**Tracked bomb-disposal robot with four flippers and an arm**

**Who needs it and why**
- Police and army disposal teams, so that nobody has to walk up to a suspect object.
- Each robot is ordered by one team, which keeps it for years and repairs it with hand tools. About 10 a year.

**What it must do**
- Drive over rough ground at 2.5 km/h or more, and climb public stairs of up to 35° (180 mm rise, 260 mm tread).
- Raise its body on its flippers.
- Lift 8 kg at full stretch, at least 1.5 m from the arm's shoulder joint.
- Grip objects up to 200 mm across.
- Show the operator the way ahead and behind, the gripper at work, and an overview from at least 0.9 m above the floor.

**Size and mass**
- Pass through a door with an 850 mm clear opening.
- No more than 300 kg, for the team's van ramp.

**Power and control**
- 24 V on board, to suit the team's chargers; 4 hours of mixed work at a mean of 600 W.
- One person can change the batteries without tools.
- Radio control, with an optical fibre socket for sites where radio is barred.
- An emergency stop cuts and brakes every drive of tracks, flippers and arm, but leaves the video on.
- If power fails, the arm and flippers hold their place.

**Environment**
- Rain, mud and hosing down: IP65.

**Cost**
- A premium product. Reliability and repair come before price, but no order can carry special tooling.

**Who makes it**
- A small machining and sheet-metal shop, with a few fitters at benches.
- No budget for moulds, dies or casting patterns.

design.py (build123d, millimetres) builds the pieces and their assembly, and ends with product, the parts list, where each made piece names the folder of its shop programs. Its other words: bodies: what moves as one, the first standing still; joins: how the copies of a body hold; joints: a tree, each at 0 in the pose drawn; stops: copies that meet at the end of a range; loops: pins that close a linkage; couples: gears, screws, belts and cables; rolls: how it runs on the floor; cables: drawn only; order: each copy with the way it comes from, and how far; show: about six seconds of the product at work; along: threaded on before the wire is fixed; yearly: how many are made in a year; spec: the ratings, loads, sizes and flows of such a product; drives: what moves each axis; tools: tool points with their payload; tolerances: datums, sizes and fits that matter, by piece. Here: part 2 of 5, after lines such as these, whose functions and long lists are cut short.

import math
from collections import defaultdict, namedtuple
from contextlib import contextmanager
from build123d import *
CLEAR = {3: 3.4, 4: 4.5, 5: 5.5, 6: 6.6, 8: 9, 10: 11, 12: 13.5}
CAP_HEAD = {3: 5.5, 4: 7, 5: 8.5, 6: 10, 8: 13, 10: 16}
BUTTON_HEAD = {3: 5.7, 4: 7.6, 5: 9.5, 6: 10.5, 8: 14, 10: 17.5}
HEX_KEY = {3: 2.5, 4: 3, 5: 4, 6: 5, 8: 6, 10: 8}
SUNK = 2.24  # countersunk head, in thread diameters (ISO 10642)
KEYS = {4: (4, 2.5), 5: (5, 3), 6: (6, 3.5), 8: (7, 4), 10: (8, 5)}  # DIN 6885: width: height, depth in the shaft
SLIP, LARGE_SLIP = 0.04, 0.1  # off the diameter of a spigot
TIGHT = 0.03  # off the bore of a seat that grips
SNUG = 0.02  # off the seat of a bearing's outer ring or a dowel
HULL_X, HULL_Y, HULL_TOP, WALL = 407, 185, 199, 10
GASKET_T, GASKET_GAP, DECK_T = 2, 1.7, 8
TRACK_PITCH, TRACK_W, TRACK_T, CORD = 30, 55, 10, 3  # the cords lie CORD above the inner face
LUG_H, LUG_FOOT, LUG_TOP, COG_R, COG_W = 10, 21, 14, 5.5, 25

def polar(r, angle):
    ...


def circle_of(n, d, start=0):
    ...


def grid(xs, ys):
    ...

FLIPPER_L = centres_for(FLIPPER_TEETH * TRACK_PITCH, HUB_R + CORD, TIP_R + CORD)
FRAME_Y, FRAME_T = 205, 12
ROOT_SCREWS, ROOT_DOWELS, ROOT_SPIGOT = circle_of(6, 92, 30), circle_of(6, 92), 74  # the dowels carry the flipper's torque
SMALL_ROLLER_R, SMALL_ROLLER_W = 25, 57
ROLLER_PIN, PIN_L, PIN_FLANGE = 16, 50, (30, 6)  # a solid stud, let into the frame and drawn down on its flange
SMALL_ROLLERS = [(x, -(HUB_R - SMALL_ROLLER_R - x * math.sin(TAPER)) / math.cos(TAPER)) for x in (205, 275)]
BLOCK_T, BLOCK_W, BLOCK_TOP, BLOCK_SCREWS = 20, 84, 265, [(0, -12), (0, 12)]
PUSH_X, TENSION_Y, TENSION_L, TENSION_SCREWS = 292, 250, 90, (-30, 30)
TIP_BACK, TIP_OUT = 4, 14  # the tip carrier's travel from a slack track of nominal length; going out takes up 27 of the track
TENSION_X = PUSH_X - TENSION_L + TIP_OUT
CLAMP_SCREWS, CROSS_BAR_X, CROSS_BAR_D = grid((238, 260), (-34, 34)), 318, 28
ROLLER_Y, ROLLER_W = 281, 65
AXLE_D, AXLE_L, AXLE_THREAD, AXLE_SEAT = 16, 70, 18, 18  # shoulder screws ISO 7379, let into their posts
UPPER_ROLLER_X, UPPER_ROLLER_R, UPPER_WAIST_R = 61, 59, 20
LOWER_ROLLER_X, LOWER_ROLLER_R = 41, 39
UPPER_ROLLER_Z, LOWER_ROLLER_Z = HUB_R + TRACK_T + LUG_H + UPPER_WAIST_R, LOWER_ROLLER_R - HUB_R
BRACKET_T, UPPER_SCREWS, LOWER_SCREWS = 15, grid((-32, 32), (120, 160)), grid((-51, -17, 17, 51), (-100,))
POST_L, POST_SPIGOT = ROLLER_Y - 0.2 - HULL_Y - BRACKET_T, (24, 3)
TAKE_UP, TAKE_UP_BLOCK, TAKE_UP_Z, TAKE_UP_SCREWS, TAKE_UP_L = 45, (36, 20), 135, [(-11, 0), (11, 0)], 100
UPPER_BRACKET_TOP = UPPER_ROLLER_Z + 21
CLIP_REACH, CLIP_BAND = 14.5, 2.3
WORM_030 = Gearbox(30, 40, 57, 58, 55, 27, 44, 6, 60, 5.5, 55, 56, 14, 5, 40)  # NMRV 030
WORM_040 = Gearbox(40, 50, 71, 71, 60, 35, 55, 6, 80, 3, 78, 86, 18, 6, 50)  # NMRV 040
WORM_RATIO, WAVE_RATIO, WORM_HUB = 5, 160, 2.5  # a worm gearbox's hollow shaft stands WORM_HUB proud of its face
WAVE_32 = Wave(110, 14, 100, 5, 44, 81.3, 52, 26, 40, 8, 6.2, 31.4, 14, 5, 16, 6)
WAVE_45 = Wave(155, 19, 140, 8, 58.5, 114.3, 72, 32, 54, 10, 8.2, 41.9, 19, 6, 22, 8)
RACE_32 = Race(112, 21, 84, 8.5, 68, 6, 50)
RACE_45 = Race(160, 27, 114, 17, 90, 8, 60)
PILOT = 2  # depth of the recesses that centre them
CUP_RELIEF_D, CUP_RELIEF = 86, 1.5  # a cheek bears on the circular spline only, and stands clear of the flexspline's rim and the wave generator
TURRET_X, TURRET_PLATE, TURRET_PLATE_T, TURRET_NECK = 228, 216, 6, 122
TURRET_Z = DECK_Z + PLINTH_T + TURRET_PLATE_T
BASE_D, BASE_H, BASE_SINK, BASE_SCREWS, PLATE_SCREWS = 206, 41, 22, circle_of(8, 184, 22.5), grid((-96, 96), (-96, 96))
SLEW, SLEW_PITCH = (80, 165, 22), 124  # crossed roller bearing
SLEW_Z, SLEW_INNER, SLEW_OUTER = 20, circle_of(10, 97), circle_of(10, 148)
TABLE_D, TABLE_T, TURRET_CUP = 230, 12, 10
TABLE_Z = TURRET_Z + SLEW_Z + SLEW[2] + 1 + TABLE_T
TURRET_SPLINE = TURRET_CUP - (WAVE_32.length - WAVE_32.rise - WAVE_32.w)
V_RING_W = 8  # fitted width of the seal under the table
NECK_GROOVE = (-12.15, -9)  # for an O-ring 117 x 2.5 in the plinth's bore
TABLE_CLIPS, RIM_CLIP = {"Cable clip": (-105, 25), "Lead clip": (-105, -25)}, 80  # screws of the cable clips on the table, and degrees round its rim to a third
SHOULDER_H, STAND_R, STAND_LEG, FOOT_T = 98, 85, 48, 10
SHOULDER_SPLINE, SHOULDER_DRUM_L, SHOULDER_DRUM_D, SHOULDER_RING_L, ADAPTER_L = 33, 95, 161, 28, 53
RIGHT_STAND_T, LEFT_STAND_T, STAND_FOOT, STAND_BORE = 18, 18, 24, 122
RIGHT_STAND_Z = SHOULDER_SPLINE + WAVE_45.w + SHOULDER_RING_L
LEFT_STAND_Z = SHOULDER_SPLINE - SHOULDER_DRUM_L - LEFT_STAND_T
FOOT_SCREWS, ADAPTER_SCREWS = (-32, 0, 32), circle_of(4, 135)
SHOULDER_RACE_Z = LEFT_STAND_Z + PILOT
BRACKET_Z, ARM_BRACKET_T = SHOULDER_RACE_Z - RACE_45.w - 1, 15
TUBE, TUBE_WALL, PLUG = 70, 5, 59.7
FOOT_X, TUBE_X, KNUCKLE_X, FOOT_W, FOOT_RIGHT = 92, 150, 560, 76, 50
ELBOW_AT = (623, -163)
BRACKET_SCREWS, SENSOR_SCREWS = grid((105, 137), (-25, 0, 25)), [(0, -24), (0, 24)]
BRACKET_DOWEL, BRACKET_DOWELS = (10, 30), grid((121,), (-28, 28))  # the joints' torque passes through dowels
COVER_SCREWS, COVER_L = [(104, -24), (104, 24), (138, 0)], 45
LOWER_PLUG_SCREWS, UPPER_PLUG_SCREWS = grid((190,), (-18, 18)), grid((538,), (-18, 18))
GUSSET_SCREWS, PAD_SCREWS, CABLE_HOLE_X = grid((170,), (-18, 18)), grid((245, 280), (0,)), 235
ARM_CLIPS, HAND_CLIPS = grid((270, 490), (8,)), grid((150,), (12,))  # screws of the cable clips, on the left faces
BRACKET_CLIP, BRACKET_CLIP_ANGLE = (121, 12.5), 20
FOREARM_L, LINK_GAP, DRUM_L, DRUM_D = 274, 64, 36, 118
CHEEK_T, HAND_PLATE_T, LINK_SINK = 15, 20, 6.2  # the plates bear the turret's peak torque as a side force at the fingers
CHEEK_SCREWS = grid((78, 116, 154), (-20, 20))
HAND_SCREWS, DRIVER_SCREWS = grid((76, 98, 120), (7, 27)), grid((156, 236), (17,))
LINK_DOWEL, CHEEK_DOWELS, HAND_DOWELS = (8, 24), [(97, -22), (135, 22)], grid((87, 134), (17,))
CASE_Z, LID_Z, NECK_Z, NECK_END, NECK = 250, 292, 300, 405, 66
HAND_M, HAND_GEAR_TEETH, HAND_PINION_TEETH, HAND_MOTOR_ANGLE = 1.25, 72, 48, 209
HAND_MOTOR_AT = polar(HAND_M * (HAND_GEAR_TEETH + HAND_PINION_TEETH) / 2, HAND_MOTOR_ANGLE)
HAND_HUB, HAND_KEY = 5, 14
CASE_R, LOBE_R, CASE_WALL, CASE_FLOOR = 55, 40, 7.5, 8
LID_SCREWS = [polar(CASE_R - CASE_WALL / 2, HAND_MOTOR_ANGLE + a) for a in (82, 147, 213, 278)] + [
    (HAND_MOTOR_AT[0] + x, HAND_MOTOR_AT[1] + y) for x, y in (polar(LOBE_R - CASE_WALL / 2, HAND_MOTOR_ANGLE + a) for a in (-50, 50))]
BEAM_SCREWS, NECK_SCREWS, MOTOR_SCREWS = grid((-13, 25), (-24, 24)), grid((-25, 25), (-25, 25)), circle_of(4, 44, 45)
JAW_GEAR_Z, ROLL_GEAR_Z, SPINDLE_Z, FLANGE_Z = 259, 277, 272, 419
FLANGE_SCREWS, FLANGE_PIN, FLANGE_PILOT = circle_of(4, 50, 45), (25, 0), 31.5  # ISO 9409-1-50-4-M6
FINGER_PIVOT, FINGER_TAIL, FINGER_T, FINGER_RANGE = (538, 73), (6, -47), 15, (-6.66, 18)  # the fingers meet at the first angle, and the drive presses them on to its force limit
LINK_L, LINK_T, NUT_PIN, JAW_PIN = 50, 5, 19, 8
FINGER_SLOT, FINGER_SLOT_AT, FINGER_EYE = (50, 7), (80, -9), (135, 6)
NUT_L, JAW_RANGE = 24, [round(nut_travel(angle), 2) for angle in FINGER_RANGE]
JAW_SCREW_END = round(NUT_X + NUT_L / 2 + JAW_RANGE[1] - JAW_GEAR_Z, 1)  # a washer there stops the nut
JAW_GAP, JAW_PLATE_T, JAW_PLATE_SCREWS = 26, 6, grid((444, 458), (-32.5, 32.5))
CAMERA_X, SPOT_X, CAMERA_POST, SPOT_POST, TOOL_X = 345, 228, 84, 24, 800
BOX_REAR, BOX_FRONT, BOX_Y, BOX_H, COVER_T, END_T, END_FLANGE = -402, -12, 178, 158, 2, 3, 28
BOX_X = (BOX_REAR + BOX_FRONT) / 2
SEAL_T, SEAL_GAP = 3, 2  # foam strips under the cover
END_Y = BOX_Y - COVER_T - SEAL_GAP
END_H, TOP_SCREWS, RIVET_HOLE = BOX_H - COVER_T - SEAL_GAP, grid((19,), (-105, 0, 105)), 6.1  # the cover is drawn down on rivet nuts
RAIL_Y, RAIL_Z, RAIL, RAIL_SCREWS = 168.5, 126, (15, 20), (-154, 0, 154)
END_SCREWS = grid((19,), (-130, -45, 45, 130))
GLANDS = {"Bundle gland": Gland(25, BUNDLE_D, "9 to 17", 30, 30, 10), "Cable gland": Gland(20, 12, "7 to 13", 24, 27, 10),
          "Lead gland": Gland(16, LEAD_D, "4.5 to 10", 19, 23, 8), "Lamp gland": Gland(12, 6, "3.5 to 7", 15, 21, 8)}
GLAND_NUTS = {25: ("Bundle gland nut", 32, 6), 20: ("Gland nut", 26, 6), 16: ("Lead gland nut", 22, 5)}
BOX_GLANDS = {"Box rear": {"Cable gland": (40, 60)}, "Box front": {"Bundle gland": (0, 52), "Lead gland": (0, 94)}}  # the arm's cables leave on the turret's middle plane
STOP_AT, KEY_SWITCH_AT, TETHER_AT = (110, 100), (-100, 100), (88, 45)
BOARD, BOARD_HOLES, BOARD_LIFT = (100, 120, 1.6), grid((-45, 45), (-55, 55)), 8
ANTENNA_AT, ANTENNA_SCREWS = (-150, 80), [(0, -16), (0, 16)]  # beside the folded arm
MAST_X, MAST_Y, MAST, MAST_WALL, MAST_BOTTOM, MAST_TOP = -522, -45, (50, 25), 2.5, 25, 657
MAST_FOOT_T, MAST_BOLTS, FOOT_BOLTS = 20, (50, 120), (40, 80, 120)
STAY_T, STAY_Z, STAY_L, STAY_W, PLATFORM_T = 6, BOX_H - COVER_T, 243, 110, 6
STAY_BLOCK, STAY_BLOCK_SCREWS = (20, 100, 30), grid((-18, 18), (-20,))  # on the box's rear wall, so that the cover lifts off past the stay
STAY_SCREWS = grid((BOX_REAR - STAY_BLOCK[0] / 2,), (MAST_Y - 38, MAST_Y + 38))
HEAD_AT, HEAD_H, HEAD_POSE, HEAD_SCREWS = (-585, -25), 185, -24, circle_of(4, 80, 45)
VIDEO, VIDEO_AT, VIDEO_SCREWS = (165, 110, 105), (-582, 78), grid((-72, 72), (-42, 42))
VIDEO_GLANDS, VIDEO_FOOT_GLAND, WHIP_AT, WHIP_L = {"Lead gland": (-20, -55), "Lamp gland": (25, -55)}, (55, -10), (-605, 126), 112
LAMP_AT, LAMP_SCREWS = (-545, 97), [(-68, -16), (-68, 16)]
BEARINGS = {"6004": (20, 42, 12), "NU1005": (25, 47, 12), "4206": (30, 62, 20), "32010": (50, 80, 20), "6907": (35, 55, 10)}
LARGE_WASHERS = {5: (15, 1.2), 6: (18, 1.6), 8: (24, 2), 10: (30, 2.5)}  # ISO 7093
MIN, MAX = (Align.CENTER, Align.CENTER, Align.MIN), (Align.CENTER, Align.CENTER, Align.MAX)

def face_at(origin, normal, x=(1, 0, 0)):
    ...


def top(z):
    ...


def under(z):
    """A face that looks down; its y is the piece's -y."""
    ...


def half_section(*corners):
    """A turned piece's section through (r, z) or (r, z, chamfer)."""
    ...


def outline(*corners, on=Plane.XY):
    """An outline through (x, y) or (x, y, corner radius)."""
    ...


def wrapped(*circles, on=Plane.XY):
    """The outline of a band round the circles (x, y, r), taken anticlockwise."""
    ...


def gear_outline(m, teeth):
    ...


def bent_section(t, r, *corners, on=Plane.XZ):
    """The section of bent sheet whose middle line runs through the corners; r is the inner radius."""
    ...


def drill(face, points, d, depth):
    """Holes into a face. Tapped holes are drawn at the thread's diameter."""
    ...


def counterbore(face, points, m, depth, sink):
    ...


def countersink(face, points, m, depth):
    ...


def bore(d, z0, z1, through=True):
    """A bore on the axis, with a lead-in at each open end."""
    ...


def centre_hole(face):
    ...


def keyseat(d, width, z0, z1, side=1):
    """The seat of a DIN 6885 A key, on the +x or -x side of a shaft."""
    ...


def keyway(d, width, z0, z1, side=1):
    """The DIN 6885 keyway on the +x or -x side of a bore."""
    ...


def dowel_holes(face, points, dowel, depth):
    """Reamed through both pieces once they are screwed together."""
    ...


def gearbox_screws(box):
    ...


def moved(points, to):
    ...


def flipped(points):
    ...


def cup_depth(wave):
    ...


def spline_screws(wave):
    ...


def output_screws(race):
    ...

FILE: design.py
def make_flipper_frame():
    with BuildPart() as frame:
        extrude(outline((-62, -62, 60), (125, -62, 30), (188, -134, 14), (296, -116, 14), (296, -84, 10), (273, -52, 10), (273, 50, 8), (90, 62, 100), (-62, 62, 60)),
                FRAME_T / 2, both=True)
        face = top(FRAME_T / 2)
        drill(face, [(0, 0)], ROOT_SPIGOT, FRAME_T)
        drill(face, [(130, 0)], 60, FRAME_T)
        drill(face, ROOT_SCREWS + moved(BLOCK_SCREWS, (TENSION_X, 0)), CLEAR[8], FRAME_T)
        drill(face, CLAMP_SCREWS, 8, FRAME_T)
        drill(face, SMALL_ROLLERS, ROLLER_PIN, FRAME_T)
        drill(face, ROOT_DOWELS, LINK_DOWEL[0] + SNUG, FRAME_T)  # reamed with the sleeve, then opened to slide over its dowels
    return frame.part


def make_tip_carrier():
    (x0, y), (x1, _) = CLAMP_SCREWS[1], CLAMP_SCREWS[-1]
    x0, x1, notch = x0 - TIP_OUT, x1 + TIP_BACK, TENSION_X + BUTTON_HEAD[8] / 2 + TIP_BACK + 1  # the notch clears the tension block's screws
    half = [(notch, 20, 8), (x0 - 14, 20, 4), (x0 - 14, 50, 6), (340, 50, 60), (FLIPPER_L + 34, 32, 28)]
    with BuildPart() as carrier:
        extrude(outline(*[(a, -b, r) for a, b, r in half], *reversed(half)), FRAME_T, dir=(0, 0, -1))
        with BuildSketch():
            with Locations(((x0 + x1) / 2, -y), ((x0 + x1) / 2, y)):
                SlotCenterToCenter(x1 - x0, CLEAR[8])
        extrude(amount=-FRAME_T, mode=Mode.SUBTRACT)
        drill(top(0), moved(BLOCK_SCREWS, (PUSH_X, 0)), CLEAR[8], FRAME_T)
        drill(top(0), [(CROSS_BAR_X, 0)], CLEAR[10], FRAME_T)
        drill(top(0), [(FLIPPER_L, 0)], 14, FRAME_T)
    return carrier.part


def make_tension_block():
    base = FRAME_Y + FRAME_T
    with BuildPart() as block:
        Box(BLOCK_T, BLOCK_W, BLOCK_TOP - base, align=MIN)
        drill(under(0), BLOCK_SCREWS, 8, 16)
        drill(face_at((BLOCK_T / 2, 0, TENSION_Y - base), (1, 0, 0), (0, 1, 0)), [(y, 0) for y in TENSION_SCREWS], 10, BLOCK_T)
    return block.part


def make_push_block():
    with BuildPart() as block:
        Box(BLOCK_T, BLOCK_W, BLOCK_TOP - FRAME_Y, align=MIN)
        drill(under(0), BLOCK_SCREWS, 8, 16)
    return block.part


def make_cross_bar():
    end = FRAME_Y - FRAME_T
    with BuildPart() as bar:
        Cylinder(CROSS_BAR_D / 2, 2 * end)
        for face in (top(end), under(-end)):
            drill(face, [(0, 0)], 10, 26)
    return bar.part


def roller_bore(width, pin=AXLE_D, length=AXLE_L - AXLE_SEAT, head=25):
    """The bore of a roller, from its outer face inward, with the recess for its pin's head."""
    return [(head / 2, width), (head / 2, length - 0.4), (pin / 2 + 0.1, length - 0.4), (pin / 2 + 0.1, 0)]


def make_upper_roller():
    r, side = UPPER_ROLLER_R, (ROLLER_W - TRACK_W) / 2 - 1
    with BuildPart() as roller:
        revolve(half_section((r, 0, 1), (r, side), (UPPER_WAIST_R, side), (UPPER_WAIST_R, ROLLER_W - side), (r, ROLLER_W - side), (r, ROLLER_W, 1), *roller_bore(ROLLER_W)), Axis.Z)
        drill(top(ROLLER_W), circle_of(6, 50), 3.5, side)
    return roller.part


def twin_treads(r, width, middle):
    """Two treads that run on either side of the track's cogs."""
    a, b = middle - COG_W / 2 - 2, middle + COG_W / 2 + 2
    return [(r, 0, 1), (r, a), (r - 8, a), (r - 8, b), (r, b), (r, width, 1)]


def make_lower_roller():
    with BuildPart() as roller:
        revolve(half_section(*twin_treads(LOWER_ROLLER_R, ROLLER_W, ROLLER_W / 2), *roller_bore(ROLLER_W)), Axis.Z)
    return roller.part


def make_flipper_roller():
    with BuildPart() as roller:
        revolve(half_section(*twin_treads(SMALL_ROLLER_R, SMALL_ROLLER_W, 29.3), *roller_bore(SMALL_ROLLER_W, ROLLER_PIN, PIN_L)), Axis.Z)
        drill(top(SMALL_ROLLER_W), circle_of(5, 36), 6.5, 6)
    return roller.part


def make_roller_pin():
    (flange, seat), r, spigot, low = PIN_FLANGE, ROLLER_PIN / 2, (ROLLER_PIN - SLIP) / 2, 0.5 - FRAME_T
    with BuildPart() as pin:
        revolve(half_section((0, low), (spigot, low, 0.5), (spigot, 0), (flange / 2, 0, 0.5), (flange / 2, seat, 0.5), (r, seat), (r, seat + PIN_L, 0.5), (0, seat + PIN_L)), Axis.Z)
        drill(under(low), [(0, 0)], 10, 25)
        drill(top(seat + PIN_L), [(0, 0)], 8, 17)
    return pin.part


def make_roller_post():
    spigot, low = (POST_SPIGOT[0] - SLIP) / 2, 0.5 - POST_SPIGOT[1]
    with BuildPart() as post:
        revolve(half_section((0, low), (spigot, low, 0.5), (spigot, 0), (20, 0, 0.5), (20, 13), (15, 18), (15, POST_L, 1), (0, POST_L)), Axis.Z)
        bore(AXLE_D + 0.02, POST_L - AXLE_SEAT, POST_L, through=False)
        drill(top(POST_L), [(0, 0)], 12, AXLE_SEAT + AXLE_THREAD + 3)
        drill(under(low), [(0, 0)], 12, 26)
    return post.part


def post_seats(x, z):
    drill(top(BRACKET_T), [(-x, z), (x, z)], *POST_SPIGOT)
    countersink(under(0), [(-x, -z), (x, -z)], 12, BRACKET_T)


def make_upper_bracket():
    x, z, gap, crown = UPPER_ROLLER_X, UPPER_ROLLER_Z, TAKE_UP_BLOCK[0] / 2 + 1, TAKE_UP_Z + TAKE_UP_BLOCK[1] / 2 + TAKE_UP + 2
    (slot_x, low), (_, high) = UPPER_SCREWS[-2:]
    right = [(gap, crown, 5), (gap, low - 16, 6), (slot_x + 13, low - 16, 6), (slot_x + 13, z - 21, 8), (x + 21, z - 21, 20), (x + 21, UPPER_BRACKET_TOP, 20)]
    with BuildPart() as bracket:
        extrude(outline(*right, *[(-a, b, r) for a, b, r in reversed(right)]), BRACKET_T, dir=(0, 0, 1))
        with BuildSketch():
            for side in (-1, 1):
                with Locations((side * slot_x, (low - 3 + high + TAKE_UP) / 2)):
                    SlotCenterToCenter(high + TAKE_UP - low + 3, CLEAR[8], rotation=90)
        extrude(amount=BRACKET_T, mode=Mode.SUBTRACT)
        drill(face_at((0, UPPER_BRACKET_TOP, BRACKET_T / 2), (0, 1, 0)), [(0, 0)], CLEAR[6], UPPER_BRACKET_TOP - crown)
        post_seats(x, z)
    return bracket.part


def make_take_up_block():
    with BuildPart() as block:
        Box(*TAKE_UP_BLOCK, BRACKET_T, align=MIN)
        drill(top(BRACKET_T), TAKE_UP_SCREWS, CLEAR[6], BRACKET_T)
        drill(face_at((0, TAKE_UP_BLOCK[1] / 2, BRACKET_T / 2), (0, 1, 0)), [(0, 0)], 6, TAKE_UP_BLOCK[1])
    return block.part


def make_lower_bracket():  # it reaches 45 above its screws, against their prying
    x, z, (wide, row) = LOWER_ROLLER_X, LOWER_ROLLER_Z, LOWER_SCREWS[-1]
    with BuildPart() as bracket:
        extrude(wrapped((-x, z, 21), (x, z, 21), (wide, row + 30, 15), (-wide, row + 30, 15)), BRACKET_T, dir=(0, 0, 1))
        drill(top(BRACKET_T), LOWER_SCREWS, CLEAR[8], BRACKET_T)
        post_seats(x, z)
    return bracket.part


# ======== Turret and shoulder
def make_turret_plate():
    with BuildPart() as plate:
        with BuildSketch():
            RectangleRounded(TURRET_PLATE, TURRET_PLATE, 8)
        extrude(amount=-TURRET_PLATE_T)
        drill(top(0), [(0, 0)], TURRET_NECK + 4, TURRET_PLATE_T)  # the neck's O-ring passes clear of the cut edge
        drill(top(0), BASE_SCREWS, CLEAR[8], TURRET_PLATE_T)
        drill(top(0), PLATE_SCREWS, CLEAR[6], TURRET_PLATE_T)
    return plate.part


def make_turret_base():
    neck, low, seat = (TURRET_NECK - LARGE_SLIP) / 2, TURRET_SPLINE - PILOT, (WAVE_32.od + SLIP) / 2
    groove = [(neck, NECK_GROOVE[0]), (59, NECK_GROOVE[0]), (59, NECK_GROOVE[1]), (neck, NECK_GROOVE[1])]
    with BuildPart() as base:
        revolve(half_section((seat, low), (neck, low, 1), *groove, (neck, 0), (BASE_D / 2, 0), (BASE_D / 2, BASE_H, 1), (SLEW[1] / 2, BASE_H, 0.5), (SLEW[1] / 2, SLEW_Z),
                             (65, SLEW_Z), (65, SLEW_Z - 8), (43, SLEW_Z - 8), (43, TURRET_SPLINE), (seat, TURRET_SPLINE)), Axis.Z)
        counterbore(top(BASE_H), BASE_SCREWS, 8, BASE_H, BASE_SINK)
        drill(top(SLEW_Z), SLEW_OUTER, 5, 12)
        drill(under(TURRET_SPLINE), spline_screws(WAVE_32), 5, 11)
    return base.part


def table_rim(angle):
    """The face of the table's rim at this angle; its y is upright."""
    return face_at((*polar(TABLE_D / 2, angle), -TABLE_T / 2), (*polar(1, angle), 0), (*polar(1, angle + 90), 0))


def make_turret_table():
    ring, cup, w = -TABLE_T - 1, TURRET_Z + TURRET_CUP - TABLE_Z, WAVE_32
    feet = grid(FOOT_SCREWS, (STAND_FOOT / 2 - RIGHT_STAND_Z, STAND_FOOT / 2 - LEFT_STAND_Z))
    with BuildPart() as table:
        revolve(half_section((10, cup - 3), ((w.bore - SLIP) / 2, cup - 3, 0.5), ((w.bore - SLIP) / 2, cup), (w.boss / 2, cup), (30, cup + 2), (30, ring - 10),
                             ((SLEW[0] - SLIP) / 2, ring - 10, 1), ((SLEW[0] - SLIP) / 2, ring), (57, ring), (57, -TABLE_T), (TABLE_D / 2, -TABLE_T, 0.5), (TABLE_D / 2, 0, 1), (10, 0)), Axis.Z)
        counterbore(top(0), SLEW_INNER, 5, -ring, 5.5)
        drill(top(0), feet, 8, TABLE_T)
        drill(under(cup), circle_of(8, w.boss_pcd), w.boss_m, 15)
        drill(top(0), TABLE_CLIPS.values(), 5, 8)
        drill(table_rim(RIM_CLIP), [(0, 0)], 5, 10)
    return table.part


def make_turret_cheek():  # carries the worm gearbox under the turret
    with BuildPart() as cheek:
        Cylinder(DRUM_D / 2, CHEEK_T, align=MIN)
        drill(under(0), [(0, 0)], WAVE_32.od + SLIP, PILOT)
        drill(under(PILOT), [(0, 0)], CUP_RELIEF_D, CUP_RELIEF)
        drill(top(CHEEK_T), [(0, 0)], WORM_030.pilot, CHEEK_T)
        counterbore(top(CHEEK_T), spline_screws(WAVE_32), 5, CHEEK_T, CHEEK_T - 5)
        drill(top(CHEEK_T), gearbox_screws(WORM_030), 6, CHEEK_T)
    return cheek.part


STAND_RIM = face_at((STAND_R, 0, RIGHT_STAND_T / 2), (1, 0, 0), (0, 1, 0))  # an earthing screw in the right stand


def stand_body(thickness):
    """A ring on a leg, with a foot toward -z that is screwed to the table."""
    with BuildSketch() as shape:
        Circle(STAND_R)
        Rectangle(2 * STAND_LEG, SHOULDER_H, align=(Align.CENTER, Align.MAX))
        fillet(shape.vertices().filter_by(lambda v: abs(abs(v.X) - STAND_LEG) < 0.1 and v.Y > 1 - SHOULDER_H), 11)
    extrude(shape.sketch, thickness)
    with Locations((0, -SHOULDER_H, 0)):
        Box(2 * STAND_LEG, FOOT_T, STAND_FOOT, align=(Align.CENTER, Align.MIN, Align.MAX))
    drill(face_at((0, FOOT_T - SHOULDER_H, -STAND_FOOT / 2), (0, 1, 0)), [(x, 0) for x in FOOT_SCREWS], CLEAR[8], FOOT_T)


def make_right_stand():
    with BuildPart() as stand:
        stand_body(RIGHT_STAND_T)
        drill(top(RIGHT_STAND_T), [(0, 0)], STAND_BORE, RIGHT_STAND_T)  # the wave generator goes in through here
        drill(top(RIGHT_STAND_T), spline_screws(WAVE_45), 8, RIGHT_STAND_T)
        drill(top(RIGHT_STAND_T), ADAPTER_SCREWS, 6, RIGHT_STAND_T)
        drill(STAND_RIM, [(0, 0)], 5, 9)
    return stand.part


def make_left_stand():
    with BuildPart() as stand:
        stand_body(LEFT_STAND_T)
        drill(top(LEFT_STAND_T), [(0, 0)], STAND_BORE, LEFT_STAND_T)
        drill(under(0), [(0, 0)], RACE_45.od + SLIP, PILOT)  # centres the output bearing on the drum
        drill(top(LEFT_STAND_T), spline_screws(WAVE_45), CLEAR[8], LEFT_STAND_T)
    return stand.part


def make_shoulder_ring():
    seat, r, end, spigot = (WAVE_45.od + SLIP) / 2, SHOULDER_DRUM_D / 2, SHOULDER_RING_L, (STAND_BORE - LARGE_SLIP) / 2
    with BuildPart() as ring:
        revolve(half_section((seat, -PILOT), (r, -PILOT), (r, end, 0.5), (spigot, end), (spigot, end + 4, 0.5), (58, end + 4), (58, 0), (seat, 0)), Axis.Z)
        drill(top(end), spline_screws(WAVE_45), CLEAR[8], end)
    return ring.part


def make_shoulder_drum():
    seat, r, end, spigot = (WAVE_45.od + SLIP) / 2, SHOULDER_DRUM_D / 2, -SHOULDER_DRUM_L, (STAND_BORE - LARGE_SLIP) / 2
    with BuildPart() as drum:
        revolve(half_section((seat, PILOT), (r, PILOT), (r, end, 0.5), (spigot, end), (spigot, end - 4, 0.5), (58, end - 4), (58, 0), (seat, 0)), Axis.Z)
        drill(top(0), spline_screws(WAVE_45), CLEAR[8], -end)
    return drum.part


def make_shoulder_adapter():
    """Carries the worm gearbox on the right stand."""
    spigot, pilot, web = (STAND_BORE - LARGE_SLIP) / 2, WORM_040.pilot / 2, ADAPTER_L - 15
    with BuildPart() as adapter:
        revolve(half_section((56, -4), (spigot, -4, 0.5), (spigot, 0), (75, 0), (75, ADAPTER_L, 1), (pilot, ADAPTER_L, 0.5), (pilot, web), (56, web)), Axis.Z)
        counterbore(top(ADAPTER_L), ADAPTER_SCREWS, 6, ADAPTER_L, 15)
        drill(top(ADAPTER_L), gearbox_screws(WORM_040), 6, 14)
    return adapter.part


def output_hub(wave, length):
    """Joins a flexspline to its output bearing."""
    spigot, r = (wave.bore - SLIP) / 2, wave.boss / 2 + 4.5
    with BuildPart() as hub:
        revolve(half_section((spigot - 5, 3), (spigot, 3, 0.5), (spigot, 0), (wave.boss / 2, 0), (r, -2), (r, -length), (spigot, -length), (spigot, -length - 3, 0.5), (spigot - 5, -length - 3)), Axis.Z)
        drill(top(0), circle_of(8, wave.boss_pcd), CLEAR[wave.boss_m], length)
    return hub.part


def make_shoulder_hub():
    return output_hub(WAVE_45, SHOULDER_SPLINE - SHOULDER_RACE_Z - cup_depth(WAVE_45))


def make_joint_hub():
    return output_hub(WAVE_32, DRUM_L - cup_depth(WAVE_32))


def wave_shaft(box, wave, reach, neck):
    """From a worm gearbox's hollow shaft down to the wave generator, whose lower face lies reach below the gearbox; the generator's own coupling takes the run-out."""
    low, shoulder, end = 0.5 - reach, wave.w + wave.rise - reach, box.width - WORM_HUB - 0.5
    seat, r = (wave.shaft - 0.01) / 2, (box.bore - 0.01) / 2
    with BuildPart() as shaft:
        revolve(half_section((0, low), (seat, low, 0.5), (seat, shoulder), (neck / 2, shoulder), (neck / 2, -WORM_HUB), (r, -WORM_HUB), (r, end, 0.5), (0, end)), Axis.Z)
        keyseat(wave.shaft, wave.key, 2.5 - reach, 2.5 - reach + wave.key_length)
        keyseat(box.bore, box.key, 0, box.key_length)
        drill(under(low), [(0, 0)], wave.end_m, 17)
        drill(top(end), [(0, 0)], 6, 15)
    return shaft.part


def make_joint_wave_shaft():
    return wave_shaft(WORM_030, WAVE_32, JOINT_REACH, 20)


def make_shoulder_wave_shaft():
    return wave_shaft(WORM_040, WAVE_45, SHOULDER_REACH, 25)


def make_gearbox_cap():
    """Draws a wave shaft into its worm gearbox."""
    with BuildPart() as cap:
        revolve(half_section((CLEAR[6] / 2, 0), (23, 0), (23, 7, 1), (17.5, 7), (17.5, 4), (CLEAR[6] / 2, 4)), Axis.Z)
    return cap.part


# ======== Arm
def make_arm_bracket():
    t = ARM_BRACKET_T
    with BuildPart() as bracket:
        extrude(wrapped((0, 0, 57), (TUBE_X - 8, 8 - FOOT_W / 2, 8), (TUBE_X - 8, FOOT_W / 2 - 8, 8)), t, dir=(0, 0, -1))
        drill(top(0), [(0, 0)], RACE_45.spigot, 3.5)
        counterbore(under(-t), output_screws(RACE_45), 8, t, 8)
        counterbore(under(-t), BRACKET_SCREWS, 8, t, 8)
        dowel_holes(top(0), BRACKET_DOWELS, BRACKET_DOWEL, t)
        drill(under(-t), SENSOR_SCREWS, 4, t)
        drill(top(0), [BRACKET_CLIP], 5, t)
    return bracket.part


def plug(x0, x1):
    """The square end that enters the upper arm's tube."""
    with BuildSketch(Plane.YZ.offset(x0)) as section:
        RectangleRounded(PLUG, PLUG, 3)
    extrude(section.sketch, x1 - x0)


def make_arm_foot():
    with BuildPart() as foot:
        with Locations((FOOT_X, 0, BRACKET_Z)):
            Box(TUBE_X - FOOT_X, FOOT_W, FOOT_RIGHT - BRACKET_Z, align=(Align.MIN, Align.CENTER, Align.MIN))
        plug(TUBE_X, TUBE_X + 55)
        drill(face_at((TUBE_X + 55, 0, 0), (1, 0, 0), (0, 1, 0)), [(0, 0)], 38, TUBE_X + 55 - FOOT_X)
        drill(under(BRACKET_Z), BRACKET_SCREWS, 8, 21)
        dowel_holes(under(BRACKET_Z), BRACKET_DOWELS, BRACKET_DOWEL, 17)
        drill(top(FOOT_RIGHT), COVER_SCREWS, 5, 12)
        for face in (top(PLUG / 2), under(-PLUG / 2)):
            drill(face, LOWER_PLUG_SCREWS, 8, 15)
        drill(face_at((0, -PLUG / 2, 0), (0, -1, 0)), GUSSET_SCREWS, 8, 15)
    return foot.part


def make_foot_cover():
    with BuildPart() as cover:
        extrude(outline((FOOT_X - 2, -36, 8), (TUBE_X + 4, -36, 28), (TUBE_X + 4, 52, 22), (FOOT_X - 2, 52, 28)), COVER_L, dir=(0, 0, 1))
        drill(under(0), [(122, -14)], 20, COVER_L - 5)
        counterbore(top(COVER_L), COVER_SCREWS, 5, COVER_L, 5.5)
    return cover.part


def make_upper_arm_tube():
    with BuildPart() as tube:
        with BuildSketch(Plane.YZ.offset(TUBE_X)):
            RectangleRounded(TUBE, TUBE, 4)
            Rectangle(TUBE - 2 * TUBE_WALL, TUBE - 2 * TUBE_WALL, mode=Mode.SUBTRACT)
        extrude(amount=KNUCKLE_X - TUBE_X)
        front = face_at((0, -TUBE / 2, 0), (0, -1, 0))
        for face in (top(TUBE / 2), under(-TUBE / 2)):
            drill(face, LOWER_PLUG_SCREWS + UPPER_PLUG_SCREWS, 8.5, TUBE_WALL)
            drill(face, [(CABLE_HOLE_X, 0)], 25, TUBE_WALL)
        drill(front, GUSSET_SCREWS + [(x - 10, y) for x, y in UPPER_PLUG_SCREWS], 8.5, TUBE_WALL)
        drill(front, PAD_SCREWS, 5, TUBE_WALL)
        drill(under(-TUBE / 2), flipped(ARM_CLIPS), 5, TUBE_WALL)
    return tube.part


def make_arm_gusset():
    with BuildPart() as gusset:
        extrude(outline((TUBE_X, -36, 3), (222, -36, 3), (222, 36, 3), (TUBE_X, 36, 3)), 12, dir=(0, 0, 1))
        drill(top(12), GUSSET_SCREWS, CLEAR[8], 12)
    return gusset.part


def make_rest_pad():
    with BuildPart() as pad:
        extrude(outline((226, -34, 3), (298, -34, 3), (298, 34, 3), (226, 34, 3)), 10, dir=(0, 0, 1))
        drill(top(10), PAD_SCREWS, CLEAR[5], 10)
    return pad.part


def make_knuckle():
    (x, y), h = ELBOW_AT, TUBE / 2
    with BuildPart() as knuckle:
        extrude(outline((KNUCKLE_X, h), (KNUCKLE_X, -h), (x - h, -h, 11), (x - h, y + LINK_GAP), (x + h, y + LINK_GAP), (x + h, h, 55)), h, both=True)
        plug(KNUCKLE_X - 45, KNUCKLE_X)
        drill(top(h), [(583, 5)], 28, TUBE)
        drill(face_at((KNUCKLE_X - 45, 0, 0), (-1, 0, 0), (0, 1, 0)), [(0, 0)], 38, 50)
        drill(face_at((x, y + LINK_GAP, 0), (0, -1, 0)), [(0, 0)], 36, 100)
        drill(under(-h), [(x + b, -y - a) for a, b in CHEEK_SCREWS], 6, 14)
        dowel_holes(under(-h), [(x - b, -y - a) for a, b in CHEEK_DOWELS], LINK_DOWEL, 11)
        for face in (top(PLUG / 2), under(-PLUG / 2)):
            drill(face, UPPER_PLUG_SCREWS, 8, 15)
        drill(face_at((-10, -PLUG / 2, 0), (0, -1, 0)), UPPER_PLUG_SCREWS, 8, 15)
    return knuckle.part


def link_plate(r, length, y0, y1):
    """A round end about a joint, with a tail along +x."""
    with BuildSketch() as shape:
        Circle(r)
        with Locations((length / 2, (y0 + y1) / 2)):
            RectangleRounded(length, y1 - y0, 8)
        fillet(shape.vertices().filter_by(lambda v: abs(math.hypot(v.X, v.Y) - r) < 0.1 and v.X > 0 and min(abs(v.Y - y0), abs(v.Y - y1)) < 0.1), 8)
    return shape.sketch


def make_joint_cheek():
    """Carries a joint's circular spline on one face and its worm gearbox on the other; the link lies toward -x."""
    with BuildPart() as cheek:
        extrude(Rot(0, 0, 180) * link_plate(61, 168, -TUBE / 2, TUBE / 2), CHEEK_T)
        drill(under(0), [(0, 0)], WAVE_32.od + SLIP, PILOT)
        drill(under(PILOT), [(0, 0)], CUP_RELIEF_D, CUP_RELIEF)
        drill(top(CHEEK_T), [(0, 0)], WORM_030.pilot, CHEEK_T)
        drill(top(CHEEK_T), spline_screws(WAVE_32), 5, CHEEK_T)
        drill(top(CHEEK_T), gearbox_screws(WORM_030), 6, CHEEK_T)
        counterbore(top(CHEEK_T), [(-x, y) for x, y in CHEEK_SCREWS], 6, CHEEK_T, LINK_SINK)
        dowel_holes(top(CHEEK_T), [(-x, y) for x, y in CHEEK_DOWELS], LINK_DOWEL, CHEEK_T)
    return cheek.part


def make_joint_drum():
    spline, race, r = (WAVE_32.od + SLIP) / 2, (RACE_32.od + SLIP) / 2, DRUM_D / 2
    with BuildPart() as drum:
        revolve(half_section((spline, PILOT), (r, PILOT, 0.5), (r, -DRUM_L - PILOT, 0.5), (race, -DRUM_L - PILOT), (race, -DRUM_L), (44, -DRUM_L), (44, 0), (spline, 0)), Axis.Z)
        drill(top(0), spline_screws(WAVE_32), CLEAR[5], DRUM_L)
    return drum.part


def make_forearm_plate():
    with BuildPart() as plate:
        extrude(link_plate(54, FOREARM_L - LINK_GAP, -TUBE / 2, TUBE / 2), CHEEK_T)
        drill(top(CHEEK_T), [(0, 0)], RACE_32.spigot, CHEEK_T)
        drill(top(CHEEK_T), [(CHEEK_SCREWS[2][0], 0)], 24, CHEEK_T)
        counterbore(top(CHEEK_T), output_screws(RACE_32) + CHEEK_SCREWS, 6, CHEEK_T, LINK_SINK)
        dowel_holes(top(CHEEK_T), CHEEK_DOWELS, LINK_DOWEL, CHEEK_T)
    return plate.part


def make_forearm():
    with BuildPart() as tube:
        with BuildSketch(Plane.YZ.offset(LINK_GAP)):
            RectangleRounded(TUBE, TUBE, 3)
            Rectangle(TUBE - 16, TUBE - 16, mode=Mode.SUBTRACT)
        extrude(amount=FOREARM_L - 2 * LINK_GAP)
        drill(top(TUBE / 2), CHEEK_SCREWS, 6, 8)
        drill(top(TUBE / 2), [(CHEEK_SCREWS[2][0], 0)], 24, 8)
        drill(under(-TUBE / 2), [(FOREARM_L - x, y) for x, y in CHEEK_SCREWS], 6, 8)
        dowel_holes(top(TUBE / 2), CHEEK_DOWELS, LINK_DOWEL, 8)
        dowel_holes(under(-TUBE / 2), [(FOREARM_L - x, y) for x, y in CHEEK_DOWELS], LINK_DOWEL, 8)
    return tube.part

def make_hand_plate():
    t = HAND_PLATE_T
    with BuildPart() as plate:
        extrude(link_plate(52, 144, -3, 37), t)
        drill(top(t), [(0, 0)], RACE_32.spigot, t)
        counterbore(top(t), output_screws(RACE_32) + HAND_SCREWS, 6, t, LINK_SINK)
        dowel_holes(top(t), HAND_DOWELS, LINK_DOWEL, t)
    return plate.part


def make_hand_beam():
    h = TUBE / 2
    with BuildPart() as beam:
        extrude(outline((-34, -h), (36, -h), (36, h), (-2, h), (-2, 22), (-34, 22), on=Plane.YZ.offset(LINK_GAP)), CASE_Z - LINK_GAP, dir=(1, 0, 0))
        with BuildSketch(Plane.XZ):
            with Locations((142, -7)):
                RectangleRounded(130, 42, 11)
        extrude(amount=40, both=True, mode=Mode.SUBTRACT)
        drill(top(h), HAND_SCREWS, 6, 14)
        dowel_holes(top(h), HAND_DOWELS, LINK_DOWEL, 14)
        drill(top(h), DRIVER_SCREWS, 4, 9)
        end = face_at((CASE_Z, 0, 0), (1, 0, 0), (0, 0, -1))
        drill(end, BEAM_SCREWS, 6, 14)
        drill(end, [(0, 0)], 25, 12)
        drill(face_at((SPOT_X, 36, 0), (0, 1, 0)), [(0, 0)], 8, 14)
        drill(under(-h), flipped(HAND_CLIPS), 5, 7)
    return beam.part


def case_outline(less=0):
    return wrapped((0, 0, CASE_R - less), (*HAND_MOTOR_AT, LOBE_R - less))


def make_gear_case():
    depth = LID_Z - CASE_Z
    with BuildPart() as case:
        extrude(case_outline(), depth, dir=(0, 0, 1))
        extrude(Pos(0, 0, CASE_FLOOR) * case_outline(CASE_WALL), depth, dir=(0, 0, 1), mode=Mode.SUBTRACT)
        drill(top(CASE_FLOOR), [(0, 0)], 25, CASE_FLOOR)
        drill(top(CASE_FLOOR), [HAND_MOTOR_AT], 32, CASE_FLOOR)
        countersink(top(CASE_FLOOR), BEAM_SCREWS, 6, CASE_FLOOR)
        countersink(top(CASE_FLOOR), moved(MOTOR_SCREWS, HAND_MOTOR_AT), 5, CASE_FLOOR)
        drill(top(depth), LID_SCREWS, 4, 10)
    return case.part


def make_case_lid():
    t = NECK_Z - LID_Z
    with BuildPart() as lid:
        extrude(case_outline(), t, dir=(0, 0, 1))
        drill(top(t), [(0, 0)], 55, t)  # the rear 6907 centres it
        drill(top(t), [HAND_MOTOR_AT], 32, t)
        countersink(under(0), NECK_SCREWS, 6, t)
        countersink(under(0), flipped(moved(MOTOR_SCREWS, HAND_MOTOR_AT)), 5, t)
        drill(top(t), LID_SCREWS, CLEAR[4], t)
    return lid.part


def make_roll_housing():
    length = NECK_END - NECK_Z
    with BuildPart() as housing:
        with BuildSketch():
            RectangleRounded(NECK, NECK, 5)
        extrude(amount=length)
        drill(top(length), [(0, 0)], 49, length)
        drill(top(length), [(0, 0)], 55 - SNUG, 10)  # 6907
        drill(under(0), [(0, 0)], 55 - SNUG, 7)
        drill(under(0), NECK_SCREWS, 6, 14)
        drill(face_at((0, NECK / 2, CAMERA_X - NECK_Z), (0, 1, 0)), [(0, 0)], 8, 10)
    return housing.part


def make_roll_spindle():
    start, gear, face = SPINDLE_Z - FLANGE_Z, ROLL_GEAR_Z - FLANGE_Z, NECK_END - FLANGE_Z
    with BuildPart() as spindle:
        revolve(half_section((9, start), (17.5, start, 1), (17.5, gear - 1.6), (16.5, gear - 1.6), (16.5, gear), (17.5, gear), (17.5, face), (20.5, face), (20.5, face + 2),
                             (31.5, face + 2, 0.5), (31.5, 0, 0.5), (FLANGE_PILOT / 2, 0, 0.5), (FLANGE_PILOT / 2, -6), (9, -6), (9, -18), (8, -18), (8, start + 12), (9, start + 12)), Axis.Z)
        drill(top(0), FLANGE_SCREWS, 6, 12)
        drill(top(0), [FLANGE_PIN], 6 - TIGHT, 12)
        keyseat(35, 10, gear + 1, gear + 19)
    return spindle.part


def make_roll_gear():
    with BuildPart() as gear:
        extrude(gear_outline(HAND_M, HAND_GEAR_TEETH), 11, dir=(0, 0, 1))
        Cylinder(24, 18, align=MIN)
        Cylinder(20.5, 20, align=MIN)
        bore(35.05, 0, 20)
        keyway(35, 10, 0, 20)
    return gear.part


def keyed_gear(teeth):
    with BuildPart() as gear:
        extrude(gear_outline(HAND_M, teeth), 10, dir=(0, 0, 1))
        Cylinder(10.5, HAND_HUB, align=MAX)
        bore(12, -HAND_HUB, 10)
        drill(top(10), circle_of(4, 0.6 * HAND_M * teeth, 45), teeth / 4, 10)
        keyway(12, 4, -HAND_HUB, 10)
    return gear.part


def make_jaw_gear():
    return keyed_gear(HAND_GEAR_TEETH)


def make_hand_pinion():
    return keyed_gear(HAND_PINION_TEETH)


JAW_THREADS = [(10, -17, -7.5), (12, 170, JAW_SCREW_END)]  # of the jaw screw: diameter, from, to


def make_jaw_screw():
    collar, r = FLANGE_Z - 2.9 - JAW_GEAR_Z, 5.985
    with BuildPart() as screw:
        revolve(half_section((0, -17), (5, -17, 1), (5, -7.5), (3.9, -7.5), (3.9, 0.1 - HAND_HUB), (r, 0.1 - HAND_HUB), (r, collar), (10, collar), (10, collar + 5, 0.5), (4.7, collar + 5), (4.7, 170),
                             (6, 170), (6, JAW_SCREW_END, 1), (0, JAW_SCREW_END)), Axis.Z)
        keyseat(12, 4, 9.5 - HAND_KEY, 9.5)
        centre_hole(under(-17))
        drill(top(JAW_SCREW_END), [(0, 0)], 6, 13)
    return screw.part


# ======== Gripper
def make_gripper_base():
    with BuildPart() as base:
        Cylinder(43, 10, align=MIN)
        Cylinder((FLANGE_PILOT - SLIP) / 2, 2.5, align=MAX)
        with BuildSketch():
            with Locations((0, -32.5), (0, 32.5)):
                RectangleRounded(JAW_GAP, 15, 2)
        extrude(amount=46)
        drill(top(10), [(0, 0)], 25, 13)
        drill(top(10), FLANGE_SCREWS, CLEAR[6], 10)
        with BuildSketch():
            with Locations(FLANGE_PIN):
                SlotCenterToCenter(1, 6 + SLIP)
        extrude(amount=10, mode=Mode.SUBTRACT)
        drill(face_at((JAW_GAP / 2, 0, -FLANGE_Z), (1, 0, 0), (0, 0, 1)), JAW_PLATE_SCREWS, 5, JAW_GAP)
    return base.part


def make_gripper_plate():
    half = [(437, 42, 3), (464, 50, 20), (490, 97, 15), (556, 97, 20), (580, 66, 30)]
    with BuildPart() as plate:
        extrude(outline(*[(x, -y, r) for x, y, r in half], (618, 0, 25), *reversed(half)), JAW_PLATE_T / 2, both=True)
        drill(top(JAW_PLATE_T / 2), JAW_PLATE_SCREWS, CLEAR[5], JAW_PLATE_T)
        drill(top(JAW_PLATE_T / 2), [FINGER_PIVOT] + flipped([FINGER_PIVOT]), CLEAR[6], JAW_PLATE_T)
    return plate.part


def make_finger():
    teeth = [p for x in range(76, 160, 14) for p in ((x, -37), (x + 7, -33))]
    with BuildPart() as finger:
        extrude(outline((-22, 21, 20), (40, 19, 60), (122, 34, 12), (187, -1, 40), (237, -16, 80), (277, -27, 80), (305, -33), (305, -37), (271, -42, 30), (227, -31, 30), (160, -37),
                        *reversed(teeth), (24, -38, 8), (16, -58, 9), (-5, -58, 9), (-22, -10, 20)), FINGER_T / 2, both=True)
        with BuildSketch():
            with Locations(FINGER_SLOT_AT):
                SlotOverall(*FINGER_SLOT)
        extrude(amount=FINGER_T / 2, both=True, mode=Mode.SUBTRACT)
        drill(top(FINGER_T / 2), [FINGER_EYE], CLEAR[5], FINGER_T)
        drill(top(FINGER_T / 2), [(0, 0)], 18, FINGER_T)
        drill(top(FINGER_T / 2), [FINGER_TAIL], JAW_PIN - TIGHT, FINGER_T)
    return finger.part


def make_finger_bush():
    with BuildPart() as bush:
        revolve(half_section((7, -7), (9.015, -7, 0.5), (9.015, 0), (12, 0), (12, 5.3), (7, 5.3)), Axis.Z)
    return bush.part


def make_finger_pin():
    with BuildPart() as pin:
        revolve(half_section((3, -JAW_GAP / 2), (6.97, -JAW_GAP / 2, 0.5), (6.97, JAW_GAP / 2, 0.5), (3, JAW_GAP / 2)), Axis.Z)
    return pin.part


def make_jaw_nut():
    with BuildPart() as nut:
        with BuildSketch():
            RectangleRounded(NUT_L, 2 * NUT_PIN + 16, 4)
        extrude(amount=FINGER_T / 2, both=True)
        Box(NUT_L, 20, JAW_GAP - 1)
        drill(top(FINGER_T / 2), [(0, -NUT_PIN), (0, NUT_PIN)], JAW_PIN - TIGHT, FINGER_T)
        drill(face_at((NUT_L / 2, 0, 0), (1, 0, 0), (0, 1, 0)), [(0, 0)], 12, NUT_L)
    return nut.part


def make_jaw_link():
    with BuildPart() as link:
        with BuildSketch():
            with Locations((LINK_L / 2, 0)):
                SlotCenterToCenter(LINK_L, 15)
        extrude(amount=LINK_T / 2, both=True)
        drill(top(LINK_T / 2), [(0, 0), (LINK_L, 0)], JAW_PIN + 0.03, LINK_T)
    return link.part


def camera_post(height, *waist):
    """A post with an M8 stud at each end."""
    with BuildPart() as post:
        revolve(half_section((0, -8), (4, -8, 0.8), (4, -2), (3.1, -2), (3.1, 0), (11, 0), *waist, (11, height), (3.1, height), (3.1, height + 2), (4, height + 2), (4, height + 8, 0.8), (0, height + 8)), Axis.Z)
    return post.part


def make_camera_post():
    return camera_post(CAMERA_POST, (11, 8), (7, 16), (7, 44), (14, 56), (14, 74), (11, 80))


def make_spot_post():
    return camera_post(SPOT_POST)


# ======== Equipment box and mast
def box_end_line():
    half = END_T / 2
    return [(END_FLANGE, GASKET_GAP + half), (half, GASKET_GAP + half), (half, END_H - half), (END_FLANGE, END_H - half)]


def box_end(*holes):
    """An end wall of the box, about its foot; the flanges point to +x. holes: the places in its wall, and their diameter."""
    wall = face_at((END_T, 0, 0), (1, 0, 0), (0, 1, 0))
    with BuildPart() as end:
        extrude(bent_section(END_T, 4, *box_end_line()), END_Y, both=True)
        drill(top(GASKET_GAP + END_T), END_SCREWS, CLEAR[5], END_T)
        drill(top(END_H), END_SCREWS, 11, END_T)  # for the driver; the top seal shuts them
        drill(top(END_H), TOP_SCREWS, RIVET_HOLE, END_T)
        drill(wall, [(-RAIL_Y, RAIL_Z), (RAIL_Y, RAIL_Z)], CLEAR[4], END_T)
        for places, d in holes:
            drill(wall, places, d, END_T)
    return end.part


def gland_holes(piece):
    return [([at], GLANDS[gland].thread + 0.2) for gland, at in BOX_GLANDS[piece].items()]


def make_box_front():
    return box_end(*gland_holes("Box front"))


def make_box_rear():
    return box_end(*gland_holes("Box rear"), ([TETHER_AT], 20.2), ([STOP_AT, KEY_SWITCH_AT], 22.3), (moved(STAY_BLOCK_SCREWS, (MAST_Y, STAY_Z)), CLEAR[5]))


def make_foot_gasket():  # under an end wall of the box
    with BuildPart() as gasket:
        Box(END_FLANGE, 2 * BOX_Y, GASKET_T, align=(Align.MIN, Align.CENTER, Align.MIN))
        drill(top(GASKET_T), END_SCREWS, CLEAR[5], GASKET_T)
    return gasket.part


def make_box_rail():
    end = (BOX_FRONT - BOX_REAR) / 2 - END_T
    with BuildPart() as rail:
        Box(2 * end, *RAIL)
        drill(face_at((0, RAIL[0] / 2, 0), (0, 1, 0)), [(x, 0) for x in RAIL_SCREWS], 4, RAIL[0])
        for way in (-1, 1):
            drill(face_at((way * end, 0, 0), (way, 0, 0), (0, 1, 0)), [(0, 0)], 4, 11)
    return rail.part


def cover_line():
    y, z = BOX_Y - COVER_T / 2, BOX_H - COVER_T / 2
    return [(y, SEAL_GAP), (y, z), (-y, z), (-y, SEAL_GAP)]


def make_box_cover():
    with BuildPart() as cover:
        extrude(bent_section(COVER_T, COVER_T, *cover_line(), on=Plane.YZ), (BOX_FRONT - BOX_REAR) / 2, both=True)
        for side in (-1, 1):
            drill(face_at((0, side * BOX_Y, RAIL_Z), (0, side, 0)), [(x, 0) for x in RAIL_SCREWS], CLEAR[4], COVER_T)
            drill(top(BOX_H), [(side * (BOX_FRONT - BOX_X - x), y) for x, y in TOP_SCREWS], CLEAR[4], COVER_T)
        antenna = moved([ANTENNA_AT], (-BOX_X, 0))
        drill(top(BOX_H), moved(ANTENNA_SCREWS, *antenna), CLEAR[4], COVER_T)
        drill(top(BOX_H), antenna, 9, COVER_T)
    return cover.part


def make_mast_foot():
    wall, t = -HULL_X - MAST_X, MAST_FOOT_T
    with BuildPart() as foot:
        extrude(outline((wall, 18), (wall, 145), (-30, 145, 12), (-30, 18, 25)), t / 2, both=True)
        extrude(outline((86, 42, 12), (86, 121, 12), (38, 121, 12), (38, 42, 12)), t, both=True, mode=Mode.SUBTRACT)
        drill(top(t / 2), [(0, MAST_BOLTS[0])], CLEAR[8], t)
        drill(top(t / 2), [(0, MAST_BOLTS[1])], 8, t)
        drill(face_at((wall, 0, 0), (1, 0, 0), (0, 1, 0)), [(z, 0) for z in FOOT_BOLTS], 8, 18)
    return foot.part


def make_pivot_cap():
    with BuildPart() as cap:
        revolve(half_section((0, 0), (27, 0), (27, 26, 3), (0, 26)), Axis.Z)
        drill(under(0), [(0, 0)], 8, 18)
    return cap.part


def make_mast():
    with BuildPart() as mast:
        with BuildSketch(top(MAST_BOTTOM)):
            RectangleRounded(*MAST, MAST_WALL)
            Rectangle(MAST[0] - 2 * MAST_WALL, MAST[1] - 2 * MAST_WALL, mode=Mode.SUBTRACT)
        extrude(amount=MAST_TOP - MAST_BOTTOM)
        drill(face_at((0, -MAST[1] / 2, 0), (0, -1, 0)), [(0, z) for z in MAST_BOLTS], CLEAR[8], MAST[1])
        drill(face_at((0, -MAST[1] / 2, 0), (0, -1, 0)), [(0, z) for z in MAST_BOLTS], 12.5, MAST_WALL)  # for the spacers
    return mast.part


def make_mast_stay():
    with BuildPart() as stay:
        with BuildSketch():
            with Locations((BOX_REAR - 1 - MAST_X - STAY_L / 2, 0)):
                RectangleRounded(STAY_L, STAY_W, 10)
            Rectangle(MAST[0] + 0.6, MAST[1] + 0.6, mode=Mode.SUBTRACT)
            with Locations((-80, 0)):
                RectangleRounded(50, 74, 10, mode=Mode.SUBTRACT)  # the mast's leads hang through here
        extrude(amount=STAY_T)
        drill(top(STAY_T), moved(STAY_SCREWS, (-MAST_X, -MAST_Y)), CLEAR[5], STAY_T)
    return stay.part


def make_stay_block():
    with BuildPart() as block:
        Box(*STAY_BLOCK, align=MAX)
        drill(top(0), [(0, y - MAST_Y) for _, y in STAY_SCREWS], 5, 13)
        drill(face_at((STAY_BLOCK[0] / 2, 0, 0), (1, 0, 0), (0, 1, 0)), STAY_BLOCK_SCREWS, 5, 15)
    return block.part


def make_platform():
    with BuildPart() as platform:
        extrude(outline((-664, -105, 10), (-488, -105, 10), (-488, 137, 10), (-664, 137, 10)), PLATFORM_T, dir=(0, 0, 1))
        drill(top(PLATFORM_T), moved(HEAD_SCREWS, HEAD_AT), CLEAR[6], PLATFORM_T)
        drill(top(PLATFORM_T), moved(VIDEO_SCREWS, VIDEO_AT), CLEAR[4], PLATFORM_T)
        drill(top(PLATFORM_T), moved(LAMP_SCREWS, LAMP_AT), 4, PLATFORM_T)
        drill(top(PLATFORM_T), [WHIP_AT], 13, PLATFORM_T)
    return platform.part


def make_supply_board():
    with BuildPart() as board:
        Box(*BOARD, align=MIN)
        drill(top(BOARD[2]), BOARD_HOLES, 3.2, BOARD[2])
    return board.part


# ======== Standard parts
def socket_screw(m, length, head, height, key):
    with BuildPart() as screw:
        revolve(half_section((0, -length), (m / 2, -length, m / 10), *head, (0, height)), Axis.Z)
        with BuildSketch(top(height)):
            RegularPolygon(key / 2, 6, major_radius=False)
        extrude(amount=-0.4 * m, mode=Mode.SUBTRACT)
    return screw.part


def make_cap_screw(m, length):
    return socket_screw(m, length, [(m / 2, 0), (CAP_HEAD[m] / 2, 0), (CAP_HEAD[m] / 2, m, m / 12)], m, HEX_KEY[m])


def make_button_screw(m, length):
    r, height = BUTTON_HEAD[m] / 2, 0.55 * m
    return socket_screw(m, length, [(m / 2, 0), (r, 0), (r, 0.15 * height), (0.8 * r, 0.6 * height), (0.45 * r, height)], height, 0.6 * m)


def make_countersunk_screw(m, length):
    return socket_screw(m, length, [(m / 2, (m - SUNK * m) / 2), (SUNK * m / 2, 0)], 0, 0.6 * m)


def hexagon(across, height):
    with BuildSketch() as shape:
        RegularPolygon(across / 2, 6, major_radius=False)
    extrude(shape.sketch, height)


def make_hexagon_screw(m, length, across, height):
    with BuildPart() as screw:
        hexagon(across, height)
        Cylinder(m / 2, length, align=MAX)
    return screw.part


def make_roller_axle():
    """A shoulder screw, about the end of its shoulder."""
    r = AXLE_D / 2 - 0.01
    with BuildPart() as screw:
        revolve(half_section((0, -AXLE_THREAD), (6, -AXLE_THREAD, 1), (6, -4), (4.8, -4), (4.8, 0), (r, 0, 0.5), (r, AXLE_L), (12, AXLE_L), (12, AXLE_L + 10, 1), (0, AXLE_L + 10)), Axis.Z)
        with BuildSketch(top(AXLE_L + 10)):
            RegularPolygon(4, 6, major_radius=False)
        extrude(amount=-6.6, mode=Mode.SUBTRACT)
    return screw.part


def make_nut(insert=0):
    with BuildPart() as nut:
        hexagon(16, 8.4)
        Cylinder(7.5, 8.4 + insert, align=MIN)
        drill(top(8.4 + insert), [(0, 0)], 10, 8.4 + insert)
    return nut.part


def tube(bore, outside, length):
    with BuildPart() as ring:
        Cylinder(outside / 2, length, align=MIN)
        drill(top(length), [(0, 0)], bore, length)
    return ring.part


def make_large_washer(m):
    return tube(m + 0.4, *LARGE_WASHERS[m])


def make_dowel(d, length):
    with BuildPart() as pin:
        revolve(half_section((0, 0), (d / 2, 0, d / 10), (d / 2, length, d / 10), (0, length)), Axis.Z)
    return pin.part


def make_key(width, length):
    with BuildPart() as key:
        with BuildSketch(face_at((0, 0, length / 2), (1, 0, 0), (0, 0, 1))):
            SlotOverall(length, width)
        extrude(amount=KEYS[width][0])
    return key.part


def make_circlip(inner, outer, t, eyes):
    """DIN 471 or 472, sprung into its groove; its plier holes lie on the circle eyes."""
    with BuildPart() as ring:
        with BuildSketch():
            Circle(outer / 2)
            Circle(inner / 2, mode=Mode.SUBTRACT)
            Rectangle(6, outer, align=(Align.CENTER, Align.MAX), mode=Mode.SUBTRACT)
        extrude(amount=t)
        drill(top(t), [polar(eyes / 2, a) for a in (-106, -74)], 2.5, t)
    return ring.part


def make_inner_ring(size):
    bore, outside, width = BEARINGS[size]  # balls and shields are drawn as part of the rings
    return tube(bore, bore + 0.32 * (outside - bore), width)


def make_outer_ring(size):
    bore, outside, width = BEARINGS[size]
    return tube(bore + 0.32 * (outside - bore) + 0.5, outside, width)


def make_taper_cup():
    """Of a 32010, with its back on z = 0."""
    r = BEARINGS["32010"][1] / 2
    with BuildPart() as cup:
        revolve(half_section((34, 0), (r, 0, 0.5), (r, 15.5), (38.4, 15.5)), Axis.Z)
    return cup.part


def make_taper_cone():
    bore, _, width = BEARINGS["32010"]
    with BuildPart() as cone:  # rollers and cage are drawn as part of it
        revolve(half_section((bore / 2, 0), (33.95, 0), (38.35, 15.5), (32.5, 17.5), (32.5, width - 0.5), (30, width - 0.5), (30, width), (bore / 2, width, 0.5)), Axis.Z)
    return cone.part


def make_needle_cup():
    with BuildPart() as cup:
        revolve(half_section((15.5, 0), (18.5, 0, 0.5), (18.5, 20, 0.5), (15.5, 20), (15.5, 19), (17.5, 19), (17.5, 1), (15.5, 1)), Axis.Z)
    return cup.part


def make_needles():
    with BuildPart() as needles:
        revolve(half_section((15.01, 1.1), (17.49, 1.1), (17.49, 18.9), (15.01, 18.9)), Axis.Z)
    return needles.part


def make_shaft_seal(d, outside, width):
    r, rim = d / 2, outside / 2
    with BuildPart() as seal:
        revolve(half_section((rim, 0), (rim, width), (r + 0.6, width), (r + 0.6, 3), (r, 2.4), (r, 1.6), (r + 2, 1), (r + 2, width - 1.5), (rim - 1.5, width - 1.5), (rim - 1.5, 0)), Axis.Z)
    return seal.part


def make_v_ring():
    """Drawn as fitted: its bore of 182 is stretched on to the turret's base, and its lip is bent 2.5 by the table"""
    r, lip = BASE_D / 2 - 0.1, V_RING_W + 0.3
    with BuildPart() as seal:
        revolve(half_section((r, 0), (r + 6.5, 0, 1), (r + 5, 4), (r + 2.5, 4.5), (r + 8, lip - 1), (r + 7.5, lip), (r, 5)), Axis.Z)
    return seal.part


def make_flanged_bush():
    with BuildPart() as bush:
        revolve(half_section((6, -9), (9, -9, 0.4), (9, 0), (12, 0), (12, 3, 0.4), (6, 3)), Axis.Z)
    return bush.part


def make_cable_clip(d):
    """About its screw; the cable runs along y."""
    rise = d / 2 + CLIP_BAND
    with BuildPart() as clip:
        with BuildSketch(Plane.XZ):
            with Locations((-CLIP_REACH, rise)):
                Circle(rise)
                Circle(d / 2, mode=Mode.SUBTRACT)
            with Locations((-CLIP_REACH, 0)):
                Rectangle(CLIP_REACH + 6, 1.8, align=(Align.MIN, Align.MIN))
        extrude(amount=6, both=True)
        drill(top(1.8), [(0, 0)], 5.3, 1.8)
    return clip.part


def make_gland(piece):
    thread, cable, _, across, height, length = GLANDS[piece]
    r, dome = thread / 2, across / 2 - 0.5
    with BuildPart() as gland:
        hexagon(across, 5)
        revolve(half_section((0, -length), (r, -length), (r, 8), (dome, 8), (dome, height, across / 8), (0, height)), Axis.Z)
        drill(top(height), [(0, 0)], cable, height + length)
    return gland.part


def make_gland_nut(thread):
    _, across, height = GLAND_NUTS[thread]
    with BuildPart() as nut:
        hexagon(across, height)
        drill(top(height), [(0, 0)], thread, height)
    return nut.part


def make_stop_button():
    with BuildPart() as button:
        revolve(half_section((0, -47), (11, -47), (11, 0), (14.75, 0), (14.75, 11), (9, 11), (9, 24), (20, 24), (20, 39, 5), (0, 39)), Axis.Z)
    return button.part


def make_key_switch():
    with BuildPart() as switch:
        revolve(half_section((0, -47), (11, -47), (11, 0), (14.75, 0), (14.75, 11, 1), (9, 11), (9, 18, 1), (0, 18)), Axis.Z)
        with Locations((0, 0, 18)):
            Box(2, 9, 12, align=MAX, mode=Mode.SUBTRACT)
    return switch.part


def make_star_knob():
    with BuildPart() as knob:
        revolve(half_section((0, 0), (7, 0), (7, 13), (20, 13, 1), (20, 26, 3), (0, 26)), Axis.Z)
        drill(top(26), circle_of(7, 45), 12, 13)
        drill(under(0), [(0, 0)], 8, 14)
    return knob.part
